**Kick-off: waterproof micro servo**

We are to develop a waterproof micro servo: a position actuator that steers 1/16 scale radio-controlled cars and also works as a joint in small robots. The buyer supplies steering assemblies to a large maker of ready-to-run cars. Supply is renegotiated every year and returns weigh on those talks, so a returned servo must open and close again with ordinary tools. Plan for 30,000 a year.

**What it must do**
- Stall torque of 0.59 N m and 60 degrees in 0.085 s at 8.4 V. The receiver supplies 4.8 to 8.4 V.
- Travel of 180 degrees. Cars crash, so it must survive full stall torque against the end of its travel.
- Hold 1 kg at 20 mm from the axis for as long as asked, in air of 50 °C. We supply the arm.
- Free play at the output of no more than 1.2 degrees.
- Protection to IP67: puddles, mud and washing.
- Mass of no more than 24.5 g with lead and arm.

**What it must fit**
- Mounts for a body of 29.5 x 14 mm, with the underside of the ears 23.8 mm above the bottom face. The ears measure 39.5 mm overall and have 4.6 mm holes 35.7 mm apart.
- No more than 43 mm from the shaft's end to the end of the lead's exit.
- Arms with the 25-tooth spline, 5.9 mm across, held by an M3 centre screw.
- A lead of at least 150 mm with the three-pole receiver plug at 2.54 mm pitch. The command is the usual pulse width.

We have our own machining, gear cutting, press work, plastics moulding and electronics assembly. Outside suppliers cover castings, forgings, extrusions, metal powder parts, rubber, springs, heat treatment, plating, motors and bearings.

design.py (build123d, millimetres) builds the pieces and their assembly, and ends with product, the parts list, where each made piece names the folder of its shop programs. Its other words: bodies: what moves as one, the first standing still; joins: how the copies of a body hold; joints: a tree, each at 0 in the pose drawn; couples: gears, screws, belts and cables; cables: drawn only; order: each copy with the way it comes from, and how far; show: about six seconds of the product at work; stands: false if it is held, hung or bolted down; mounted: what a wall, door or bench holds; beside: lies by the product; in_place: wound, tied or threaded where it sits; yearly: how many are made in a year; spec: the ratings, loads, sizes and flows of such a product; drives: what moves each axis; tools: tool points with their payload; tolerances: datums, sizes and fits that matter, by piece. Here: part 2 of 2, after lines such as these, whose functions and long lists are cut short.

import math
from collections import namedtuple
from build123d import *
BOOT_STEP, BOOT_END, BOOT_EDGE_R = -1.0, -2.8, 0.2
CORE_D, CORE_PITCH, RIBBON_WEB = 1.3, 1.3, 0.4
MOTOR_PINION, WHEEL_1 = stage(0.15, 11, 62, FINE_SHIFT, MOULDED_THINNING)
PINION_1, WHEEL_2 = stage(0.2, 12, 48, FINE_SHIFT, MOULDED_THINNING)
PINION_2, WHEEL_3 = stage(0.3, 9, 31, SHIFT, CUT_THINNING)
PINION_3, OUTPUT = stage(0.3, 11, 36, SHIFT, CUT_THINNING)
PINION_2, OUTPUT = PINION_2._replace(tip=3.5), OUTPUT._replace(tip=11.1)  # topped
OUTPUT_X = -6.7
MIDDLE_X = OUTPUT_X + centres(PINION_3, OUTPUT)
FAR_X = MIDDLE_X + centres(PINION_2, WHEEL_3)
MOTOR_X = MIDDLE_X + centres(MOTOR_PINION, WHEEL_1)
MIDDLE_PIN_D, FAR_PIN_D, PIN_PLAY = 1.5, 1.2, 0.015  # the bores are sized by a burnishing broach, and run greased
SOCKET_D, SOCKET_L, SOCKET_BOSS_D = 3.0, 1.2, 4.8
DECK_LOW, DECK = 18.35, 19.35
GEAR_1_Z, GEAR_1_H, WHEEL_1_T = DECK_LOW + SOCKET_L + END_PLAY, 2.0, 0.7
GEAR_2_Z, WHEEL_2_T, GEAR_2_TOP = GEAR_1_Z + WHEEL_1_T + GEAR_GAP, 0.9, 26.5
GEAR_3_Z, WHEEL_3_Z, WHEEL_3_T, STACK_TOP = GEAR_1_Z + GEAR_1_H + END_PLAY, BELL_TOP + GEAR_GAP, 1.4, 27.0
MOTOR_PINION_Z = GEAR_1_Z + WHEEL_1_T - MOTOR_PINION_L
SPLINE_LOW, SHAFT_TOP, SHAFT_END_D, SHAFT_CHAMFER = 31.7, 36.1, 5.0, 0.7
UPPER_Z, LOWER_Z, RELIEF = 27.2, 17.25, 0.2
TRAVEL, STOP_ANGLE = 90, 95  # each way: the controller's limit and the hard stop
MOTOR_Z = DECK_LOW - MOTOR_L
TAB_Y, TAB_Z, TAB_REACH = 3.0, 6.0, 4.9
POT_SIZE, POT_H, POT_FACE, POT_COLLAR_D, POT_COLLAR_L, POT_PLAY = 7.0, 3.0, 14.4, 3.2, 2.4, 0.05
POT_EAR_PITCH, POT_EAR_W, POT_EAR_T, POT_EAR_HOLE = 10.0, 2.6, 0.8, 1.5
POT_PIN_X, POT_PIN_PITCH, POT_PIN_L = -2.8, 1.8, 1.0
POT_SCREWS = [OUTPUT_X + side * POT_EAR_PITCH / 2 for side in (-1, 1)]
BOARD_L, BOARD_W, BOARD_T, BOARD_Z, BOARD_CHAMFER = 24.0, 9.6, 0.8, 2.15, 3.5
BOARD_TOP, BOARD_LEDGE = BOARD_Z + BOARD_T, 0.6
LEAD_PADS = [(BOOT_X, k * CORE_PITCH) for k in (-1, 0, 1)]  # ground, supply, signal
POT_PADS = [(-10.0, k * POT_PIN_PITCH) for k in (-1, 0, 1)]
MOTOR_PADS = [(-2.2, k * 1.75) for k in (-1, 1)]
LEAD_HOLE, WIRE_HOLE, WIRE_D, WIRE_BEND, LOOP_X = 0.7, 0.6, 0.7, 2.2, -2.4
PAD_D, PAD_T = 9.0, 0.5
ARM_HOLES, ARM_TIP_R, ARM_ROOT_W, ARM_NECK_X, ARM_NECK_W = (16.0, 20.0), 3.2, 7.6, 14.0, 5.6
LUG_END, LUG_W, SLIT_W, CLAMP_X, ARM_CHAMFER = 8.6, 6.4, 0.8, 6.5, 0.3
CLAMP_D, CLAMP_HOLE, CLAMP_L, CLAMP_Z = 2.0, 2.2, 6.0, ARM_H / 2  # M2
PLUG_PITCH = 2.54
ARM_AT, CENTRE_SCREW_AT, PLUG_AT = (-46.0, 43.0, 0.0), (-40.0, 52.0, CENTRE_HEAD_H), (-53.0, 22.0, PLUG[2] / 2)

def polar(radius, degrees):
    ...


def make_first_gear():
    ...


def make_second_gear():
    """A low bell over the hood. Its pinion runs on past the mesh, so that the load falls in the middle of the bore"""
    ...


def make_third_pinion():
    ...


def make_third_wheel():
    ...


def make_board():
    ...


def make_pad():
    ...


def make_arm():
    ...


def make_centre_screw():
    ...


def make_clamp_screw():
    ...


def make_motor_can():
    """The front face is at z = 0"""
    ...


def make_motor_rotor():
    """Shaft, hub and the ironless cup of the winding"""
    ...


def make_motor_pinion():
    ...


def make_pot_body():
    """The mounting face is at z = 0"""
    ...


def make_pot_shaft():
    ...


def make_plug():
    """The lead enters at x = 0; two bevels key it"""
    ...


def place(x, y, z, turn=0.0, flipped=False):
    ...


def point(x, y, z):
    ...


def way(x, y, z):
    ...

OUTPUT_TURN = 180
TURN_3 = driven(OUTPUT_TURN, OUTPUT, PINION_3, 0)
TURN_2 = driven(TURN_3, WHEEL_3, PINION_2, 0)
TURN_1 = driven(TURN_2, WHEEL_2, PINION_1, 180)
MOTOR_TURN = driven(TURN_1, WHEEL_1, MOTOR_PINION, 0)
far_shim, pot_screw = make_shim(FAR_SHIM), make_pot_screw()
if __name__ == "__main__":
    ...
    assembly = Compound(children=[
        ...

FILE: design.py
        place(MIDDLE_X, 0, GEAR_3_Z, TURN_3) * make_third_pinion(),  # Third pinion-1
        place(MIDDLE_X, 0, WHEEL_3_Z, TURN_3) * make_third_wheel(),  # Third wheel-1
        place(FAR_X, 0, GEAR_2_Z, TURN_2) * make_second_gear(),  # Second gear-1
        place(MIDDLE_X, 0, GEAR_1_Z, TURN_1) * make_first_gear(),  # First gear-1
        place(MOTOR_X, 0, MOTOR_PINION_Z, MOTOR_TURN) * make_motor_pinion(),  # Motor pinion-1
        place(MOTOR_X, 0, DECK_LOW) * make_motor_can(),  # Motor can-1
        place(MOTOR_X, 0, DECK_LOW) * make_motor_rotor(),  # Motor rotor-1
        place(OUTPUT_X, 0, POT_FACE) * make_pot_body(),  # Potentiometer-1
        place(OUTPUT_X, 0, POT_FACE, OUTPUT_TURN) * make_pot_shaft(),  # Potentiometer shaft-1
        *[place(x, 0, POT_FACE - POT_EAR_T, flipped=True) * pot_screw for x in POT_SCREWS],  # Potentiometer screw
        place(MOTOR_X, 0, (MOTOR_Z + BOARD_TOP - PAD_T) / 2) * make_pad(),  # Insulating pad-1
        place(0, 0, BOARD_Z) * make_board(),  # Board-1
        Pos(*PLUG_AT) * make_plug(),  # Plug-1
        Pos(*ARM_AT) * make_arm(),  # Arm-1
        Pos(*ARM_AT) * Pos(-CLAMP_X, -LUG_W / 2, CLAMP_Z) * Rot(90, 0, 0) * make_clamp_screw(),  # Clamp screw-1
        Pos(*CENTRE_SCREW_AT) * Rot(180, 0, 0) * make_centre_screw(),  # Centre screw-1
    ])

UPWARD, DOWNWARD = way(0, 0, 1), way(0, 0, -1)
CASE = {"material": "PA6-GF30", "finish": "#26242e plastic"}
# The gears are hardened steel, not titanium: the only grade at hand is too soft for their teeth
CASE_HARDENED = {"material": "case-hardening steel 16MnCr5", "finish": "blackened steel"}
STEEL = {"material": "alloy steel 42CrMo4", "finish": "blackened steel"}
BRASS = {"material": "brass C360", "finish": "brass"}
NITRILE = {"material": "rubber NBR", "finish": "black rubber"}
PTFE = {"material": "PTFE", "finish": "white plastic"}
PIN = {"material": "bearing steel 100Cr6", "finish": "steel"}
MOTOR = "coreless motor 10 x 15, shaft 0.8, 8.4 V, 32000 rpm, 4.3 mN m and 1.77 A at stall, winding for 125 C"
POT = "servo potentiometer 7 mm with two ears, 5k linear, 220 degrees, split stainless shaft 1.5 with a flat"
UPPER_BEARING = "ball bearing MR106, 6 x 10 x 2.5"


def hinge(name, x, z):
    return {"name": name, "type": "hinge", "on": "case", "moves": name, "at": point(x, 0, z), "axis": UPWARD}


def mesh(follows, drive, pinion, wheel, between):
    return {"follows": follows, "drive": drive, "ratio": -wheel.teeth / pinion.teeth, "between": between}


def put(copies, source, travel=15):
    return {"put": copies, "from": source, "travel": travel}


def copies(name, count):
    return [f"{name}-{k + 1}" for k in range(count)]


def wire(d, colour, *stations):
    return {"d": d, "finish": f"{colour} plastic", "through": [["case", list(at), list(heading)] for at, heading in stations]}


# The lead's way, 180 long: place, heading, and the ribbon's tilt from lying flat
LEAD_WAY = [((-9.0, -3.8, 7.0), 220, 90), ((-15.2, -6.5, 6.5), 185, 90), ((-23.0, -5.3, 6.1), 169, 90), ((-31.5, -3.6, 5.8), 171, 85), ((-52, -1, 2.5), 176, 45),
            ((-80, 4, CORE_D / 2), 155, 0), ((-96, 30, CORE_D / 2), 90, 0), ((-82, 47, CORE_D / 2), 0, 0), ((-67, 32, CORE_D / 2), -65, 0)]


def lead_core(k, colour):
    """One of the ribbon's three cores, from its pad through the boot to the plug."""
    x, y = LEAD_PADS[k]
    stations = [(point(x, y, BOARD_Z), DOWNWARD), (point(x, y, BOOT_STEP), DOWNWARD)]
    for (u, v, w), heading, tilt in LEAD_WAY:
        across, rise = polar(-y, tilt)
        du, dv = polar(across, heading - 90)
        stations.append(((u + du, v + dv, w + rise), (*polar(1, heading), 0)))
    stations.append(((PLUG_AT[0], PLUG_AT[1] + y * PLUG_PITCH / CORE_PITCH, PLUG_AT[2]), (1, 0, 0)))
    return wire(CORE_D, colour, *stations)


def motor_wire(k, colour):
    """15 long, with a bow of slack."""
    (x, y), tab_x, tab_y, rise = MOTOR_PADS[k], MOTOR_X - TAB_REACH, math.copysign(TAB_Y, MOTOR_PADS[k][1]), TAB_Z + WIRE_BEND
    return wire(WIRE_D, colour, (point(tab_x, tab_y, TAB_Z), UPWARD), (point(tab_x, tab_y, rise), UPWARD),
                (point(tab_x - WIRE_BEND, tab_y, rise + WIRE_BEND), way(-1, 0, 0)), (point(tab_x - 2 * WIRE_BEND, tab_y, rise), DOWNWARD),
                (point(x, y, BOARD_TOP), DOWNWARD))


def pot_wire(k, colour):
    """24 long, folded under the potentiometer."""
    (x, y), tip = POT_PADS[k], POT_FACE - POT_H - POT_PIN_L
    fold = tip - 2 * WIRE_BEND
    return wire(WIRE_D, colour, (point(OUTPUT_X + POT_PIN_X, y, tip), way(1, 0, 0)), (point(LOOP_X, y / 2, tip), way(1, 0, 0)),
                (point(LOOP_X + WIRE_BEND, y / 2, tip - WIRE_BEND), DOWNWARD), (point(LOOP_X, y / 2, fold), way(-1, 0, 0)),
                (point(x + WIRE_BEND, y, fold), way(-1, 0, 0)), (point(x, y, fold - WIRE_BEND), DOWNWARD), (point(x, y, BOARD_TOP), DOWNWARD))


product = {
    "name": "Waterproof micro servo with coreless motor",
    "yearly": 30000,
    "pieces": {
        "Top case": {"folder": "top_case", **CASE},
        "Middle case": {"folder": "middle_case", **CASE},
        "Bottom cover": {"folder": "bottom_cover", **CASE},
        "Cable boot": {"folder": "cable_boot", **NITRILE},
        "Output shaft": {"folder": "output_shaft", "material": "stainless steel 420", "finish": "stainless steel"},
        "Stop ring": {"folder": "stop_ring", **STEEL},
        "First gear": {"folder": "first_gear", **STEEL},
        "Second gear": {"folder": "second_gear", **STEEL},
        "Third pinion": {"folder": "third_pinion", **CASE_HARDENED},
        "Third wheel": {"folder": "third_wheel", **CASE_HARDENED},
        "Pin socket": {"folder": "pin_socket", **BRASS},
        "Far socket": {"folder": "far_socket", **BRASS},
        "Board": {"folder": "board", "material": "FR4", "finish": "green plastic"},
        "Insulating pad": {"folder": "insulating_pad", "material": "silicone", "finish": "grey rubber"},  # heat-conducting gap pad
        "Label": {"folder": "label", "material": "PET", "finish": "black plastic"},
        "Arm": {"folder": "arm", "material": "aluminium 6061-T6", "finish": "black anodised aluminium"},
        "Case screw": {"bought": "TAPPING 1.7x23", "finish": "chrome"},
        "Potentiometer screw": {"bought": "TAPPING 1.4x3.5", "finish": "zinc steel"},
        "Centre screw": {"bought": "ISO7045 M3x6", "finish": "chrome"},  # holds the arm down on the spline
        "Clamp screw": {"bought": "ISO4762 M2x6"},  # with a locking patch
        "Screw ring": {"bought": "ORING 1.7x0.4", **NITRILE},
        "Shaft ring": {"bought": "ORING 6x1", **NITRILE},
        "Top gasket": {"bought": "O-ring 20.5 x 0.6, NBR 60", **NITRILE},
        "Bottom gasket": {"bought": "O-ring 20 x 0.6, NBR 60", **NITRILE},
        "Lead potting": {"bought": "polyurethane potting compound", "finish": "black plastic", "grams": 0.03},
        "Middle pin": {"bought": "hardened ground pin 1.5 h4 x 9.9", **PIN},
        "Far pin": {"bought": "hardened ground pin 1.2 h4 x 7", **PIN},
        "Gear shim": {"bought": "PTFE shim washer 1.6 x 2.8 x 0.1", **PTFE},
        "Far shim": {"bought": "PTFE shim washer 1.3 x 2.5 x 0.1", **PTFE},
        "Seal washer": {"bought": "PTFE back-up washer 6 x 7.6 x 0.2", **PTFE},
        "Bearing shim": {"bought": "shim washer 6 x 6.9 x 0.15", "material": "stainless steel 304", "finish": "stainless steel"},
        "Upper bearing inner ring": {"bought": UPPER_BEARING, **PIN, "grams": 0.2},
        "Upper bearing outer ring": {"bought": UPPER_BEARING, **PIN, "grams": 0.4},
        "Lower bush": {"bought": "solid bronze bush 3 x 7 x 2, bore sized to 3.015", "finish": "brass", "grams": 0.55},
        "Motor can": {"bought": MOTOR, "finish": "steel", "grams": 4.8},
        "Motor rotor": {"bought": MOTOR, "finish": "copper", "grams": 1.0},
        "Motor pinion": {"bought": "brass motor pinion, module 0.15, 11 teeth, profile shifted, for a 0.8 mm shaft", **BRASS},
        "Potentiometer": {"bought": POT, "finish": "dark green plastic", "grams": 0.5},
        "Potentiometer shaft": {"bought": POT, "finish": "stainless steel", "grams": 0.1},
        "Plug": {"bought": "JR servo plug, 3 poles at 2.54, 3 A, crimped on 180 mm of 26 AWG ribbon", "finish": "black plastic", "grams": 2.0},
    },
    "bodies": {
        "case": ["Middle case-1"],
        "output": ["Output shaft-1", "Upper bearing inner ring-1", "Seal washer-1", "Potentiometer shaft-1"],
        "third gear": ["Third pinion-1", "Third wheel-1"],
        "second gear": ["Second gear-1"],
        "first gear": ["First gear-1"],
        "rotor": ["Motor rotor-1", "Motor pinion-1"],
    },
    # The ball bearing is a push fit on the shaft, which turns in the bush. Both are shut in between its shoulders and the floors of their seats.
    "joins": [
        ["Third wheel-1", "Third pinion-1", "press"],
        ["Motor pinion-1", "Motor rotor-1", "press"],
        ["Potentiometer shaft-1", "Output shaft-1", "press"],  # a light spring grip on the flat
        ["Lower bush-1", "Middle case-1", "press"],
        ["Pin socket-1", "Middle case-1", "press"],
        ["Pin socket-2", "Top case-1", "press"],
        ["Far socket-1", "Top case-1", "press"],
        ["Stop ring-1", "Middle case-1", "glue"],  # epoxy fills the pocket, whose blocks take the torque
        ["Motor can-1", "Middle case-1", "glue"],  # heat-conducting adhesive, over the saddle's whole length
        ["Insulating pad-1", "Motor can-1", "glue"],
        ["Lead potting-1", "Bottom cover-1", "glue"],
        ["Lead potting-1", "Board-1", "glue"],
        ["Label-1", "Top case-1", "glue"],
    ],
    "joints": [
        {**hinge("output", OUTPUT_X, UPPER_Z), "range": [-TRAVEL, TRAVEL]},
        hinge("third gear", MIDDLE_X, GEAR_3_Z),
        hinge("second gear", FAR_X, GEAR_2_Z),
        hinge("first gear", MIDDLE_X, GEAR_1_Z),
        hinge("rotor", MOTOR_X, DECK_LOW),
    ],
    "couples": [
        mesh("third gear", "output", PINION_3, OUTPUT, ["Third pinion-1", "Output shaft-1"]),
        mesh("second gear", "third gear", PINION_2, WHEEL_3, ["Second gear-1", "Third wheel-1"]),
        mesh("first gear", "second gear", PINION_1, WHEEL_2, ["First gear-1", "Second gear-1"]),
        mesh("rotor", "first gear", MOTOR_PINION, WHEEL_1, ["Motor pinion-1", "First gear-1"]),
    ],
    "drives": [{"joint": "output", "by": ["Motor can-1", "Motor rotor-1"], "rated": 0.2, "peak": 0.59, "speed": 706, "brake": False}],
    # The tool point is the outer hole of the arm, once that is on the spline: it holds 1 kg for good, and stalls at 3 kg.
    "tools": [{"on": "Output shaft-1", "at": point(OUTPUT_X - ARM_HOLES[-1], 0, SHAFT_TOP), "payload_kg": 1.0}],
    # Supply rail: 4.8 to 8.4 V from the receiver, 1.77 A at stall and 3.4 A for an instant on reversing, by the red and black 26 AWG cores.
    # Logic rail: 3.3 V, 10 mA, from the regulator U2, for the controller U1 and the potentiometer.
    # Motor: the MOSFET bridge Q1 to Q4, with tracks for these peaks, by the red and blue 28 AWG wires.
    # Potentiometer: 3.3 V, wiper and ground by three wires; the wiper goes to the controller's converter.
    # Command: pulses by the white core, through R5 to the controller. There is no brake or stop button: without pulses the bridge is off.
    # Heat: the low sides chop at 96 kHz, so the current is smooth. At 0.2 N m the 4.75 ohm winding loses 0.5 W holding, or 0.7 W raising and lowering,
    # which leave by the saddle and the gap pad. U1 lies under that pad and reads its own temperature sensor; with the duty it gives
    # the winding's temperature, and the firmware folds the drive back at 110 C and cuts it after some seconds of stall.
    # Strain relief: the lead is bonded into the boot over its whole length, and potted behind it.
    "cables": [
        lead_core(0, "black"), lead_core(1, "red"), lead_core(2, "white"),
        motor_wire(0, "red"), motor_wire(1, "blue"),
        pot_wire(0, "orange"), pot_wire(1, "yellow"), pot_wire(2, "black"),
    ],
    "order": [
        {"put": ["Middle case-1"]},
        put(["Pin socket-1", "Far pin-1", "Bearing shim-1"], UPWARD),
        put(["Lower bush-1"], UPWARD),
        put(["Middle pin-1", "Stop ring-1", "Far shim-1"], UPWARD),
        # Motor and potentiometer go in with their wires soldered on.
        {"group": "motor", "steps": [{"put": ["Motor can-1", "Motor rotor-1"]}, put(["Motor pinion-1"], UPWARD), put(["Insulating pad-1"], DOWNWARD)]},
        put(["@motor"], DOWNWARD, 25),
        put(["First gear-1"], UPWARD),
        put(["Second gear-1"], UPWARD),
        {"group": "third gear", "steps": [{"put": ["Third pinion-1"]}, put(["Third wheel-1"], DOWNWARD)]},
        put(["@third gear"], UPWARD),
        {"group": "output", "steps": [
            {"put": ["Output shaft-1"]},
            put(["Upper bearing inner ring-1", "Upper bearing outer ring-1"], UPWARD),
            put(["Seal washer-1"], UPWARD),
            put(["Shaft ring-1"], UPWARD)]},  # over a thimble that covers the spline
        put(["@output"], UPWARD, 20),
        put(["Gear shim-1", "Far shim-2"], UPWARD),
        put(["Top gasket-1"], UPWARD, 20),  # teeth, pins, bush, gaskets and shaft ring are greased
        {"group": "top", "steps": [{"put": ["Top case-1"]}, put(["Pin socket-2", "Far socket-1"], DOWNWARD)]},
        put(["@top"], UPWARD, 20),
        put(["Potentiometer-1", "Potentiometer shaft-1"], DOWNWARD, 25),  # both it and the output stand at mid travel
        put(copies("Potentiometer screw", 2), DOWNWARD, 20),
        # The lead is threaded through the boot and soldered to the board. With the cover pushed back along the lead, the board is held
        # under the open case, and the five wires are soldered from its underside. Only then is the cover's well filled, and drawn up to the board.
        {"group": "cover", "steps": [
            {"put": ["Bottom cover-1"]},
            put(["Cable boot-1"], DOWNWARD),
            put(["Bottom gasket-1"], UPWARD),
            {"put": ["Lead potting-1"], "in_place": "poured"},
            put(["Board-1"], UPWARD)]},
        put(["@cover"], DOWNWARD),
        put(copies("Screw ring", 4), DOWNWARD),
        put(copies("Case screw", 4), DOWNWARD, 30),
        put(["Label-1"], UPWARD),
        put(["Arm-1"], [0, 0, 1]),
        put(["Clamp screw-1"], [0, -1, 0]),
        put(["Centre screw-1"], [0, 0, 1]),
        put(["Plug-1"], [0, 0, 1]),
    ],
    "show": [
        {"move": {"output": TRAVEL}, "seconds": 1.2},
        {"move": {"output": -TRAVEL}, "seconds": 2.0},
        {"move": {"output": 45}, "seconds": 1.2},
        {"move": {"output": -45}, "seconds": 0.8},
        {"move": {"output": 0}, "seconds": 0.8},
    ],
    "stands": False,
    "mounted": ["Top case-1"],
    "beside": ["Arm-1", "Clamp screw-1", "Centre screw-1"],
    # The sockets' bores are sized by a burnishing broach: any play of a pin in them adds to the output's backlash.
    "tolerances": {name: {"features": [{"at": [0, 0, SOCKET_L / 2], "d": bore, "size": "H6"}]}
                   for name, bore in (("Pin socket", MIDDLE_PIN_D), ("Far socket", FAR_PIN_D))},
    "spec": {
        "grams": 24.5,
        "volts": 8.4, "watts": 15, "ip": 67,
        "loads": [{"joint": "output", "newton_metres": 0.59}, {"on": "Output shaft-1", "newtons": 29, "way": [1, 0, 0], "at": point(OUTPUT_X, 0, SHAFT_TOP - 2)}],
    },
}
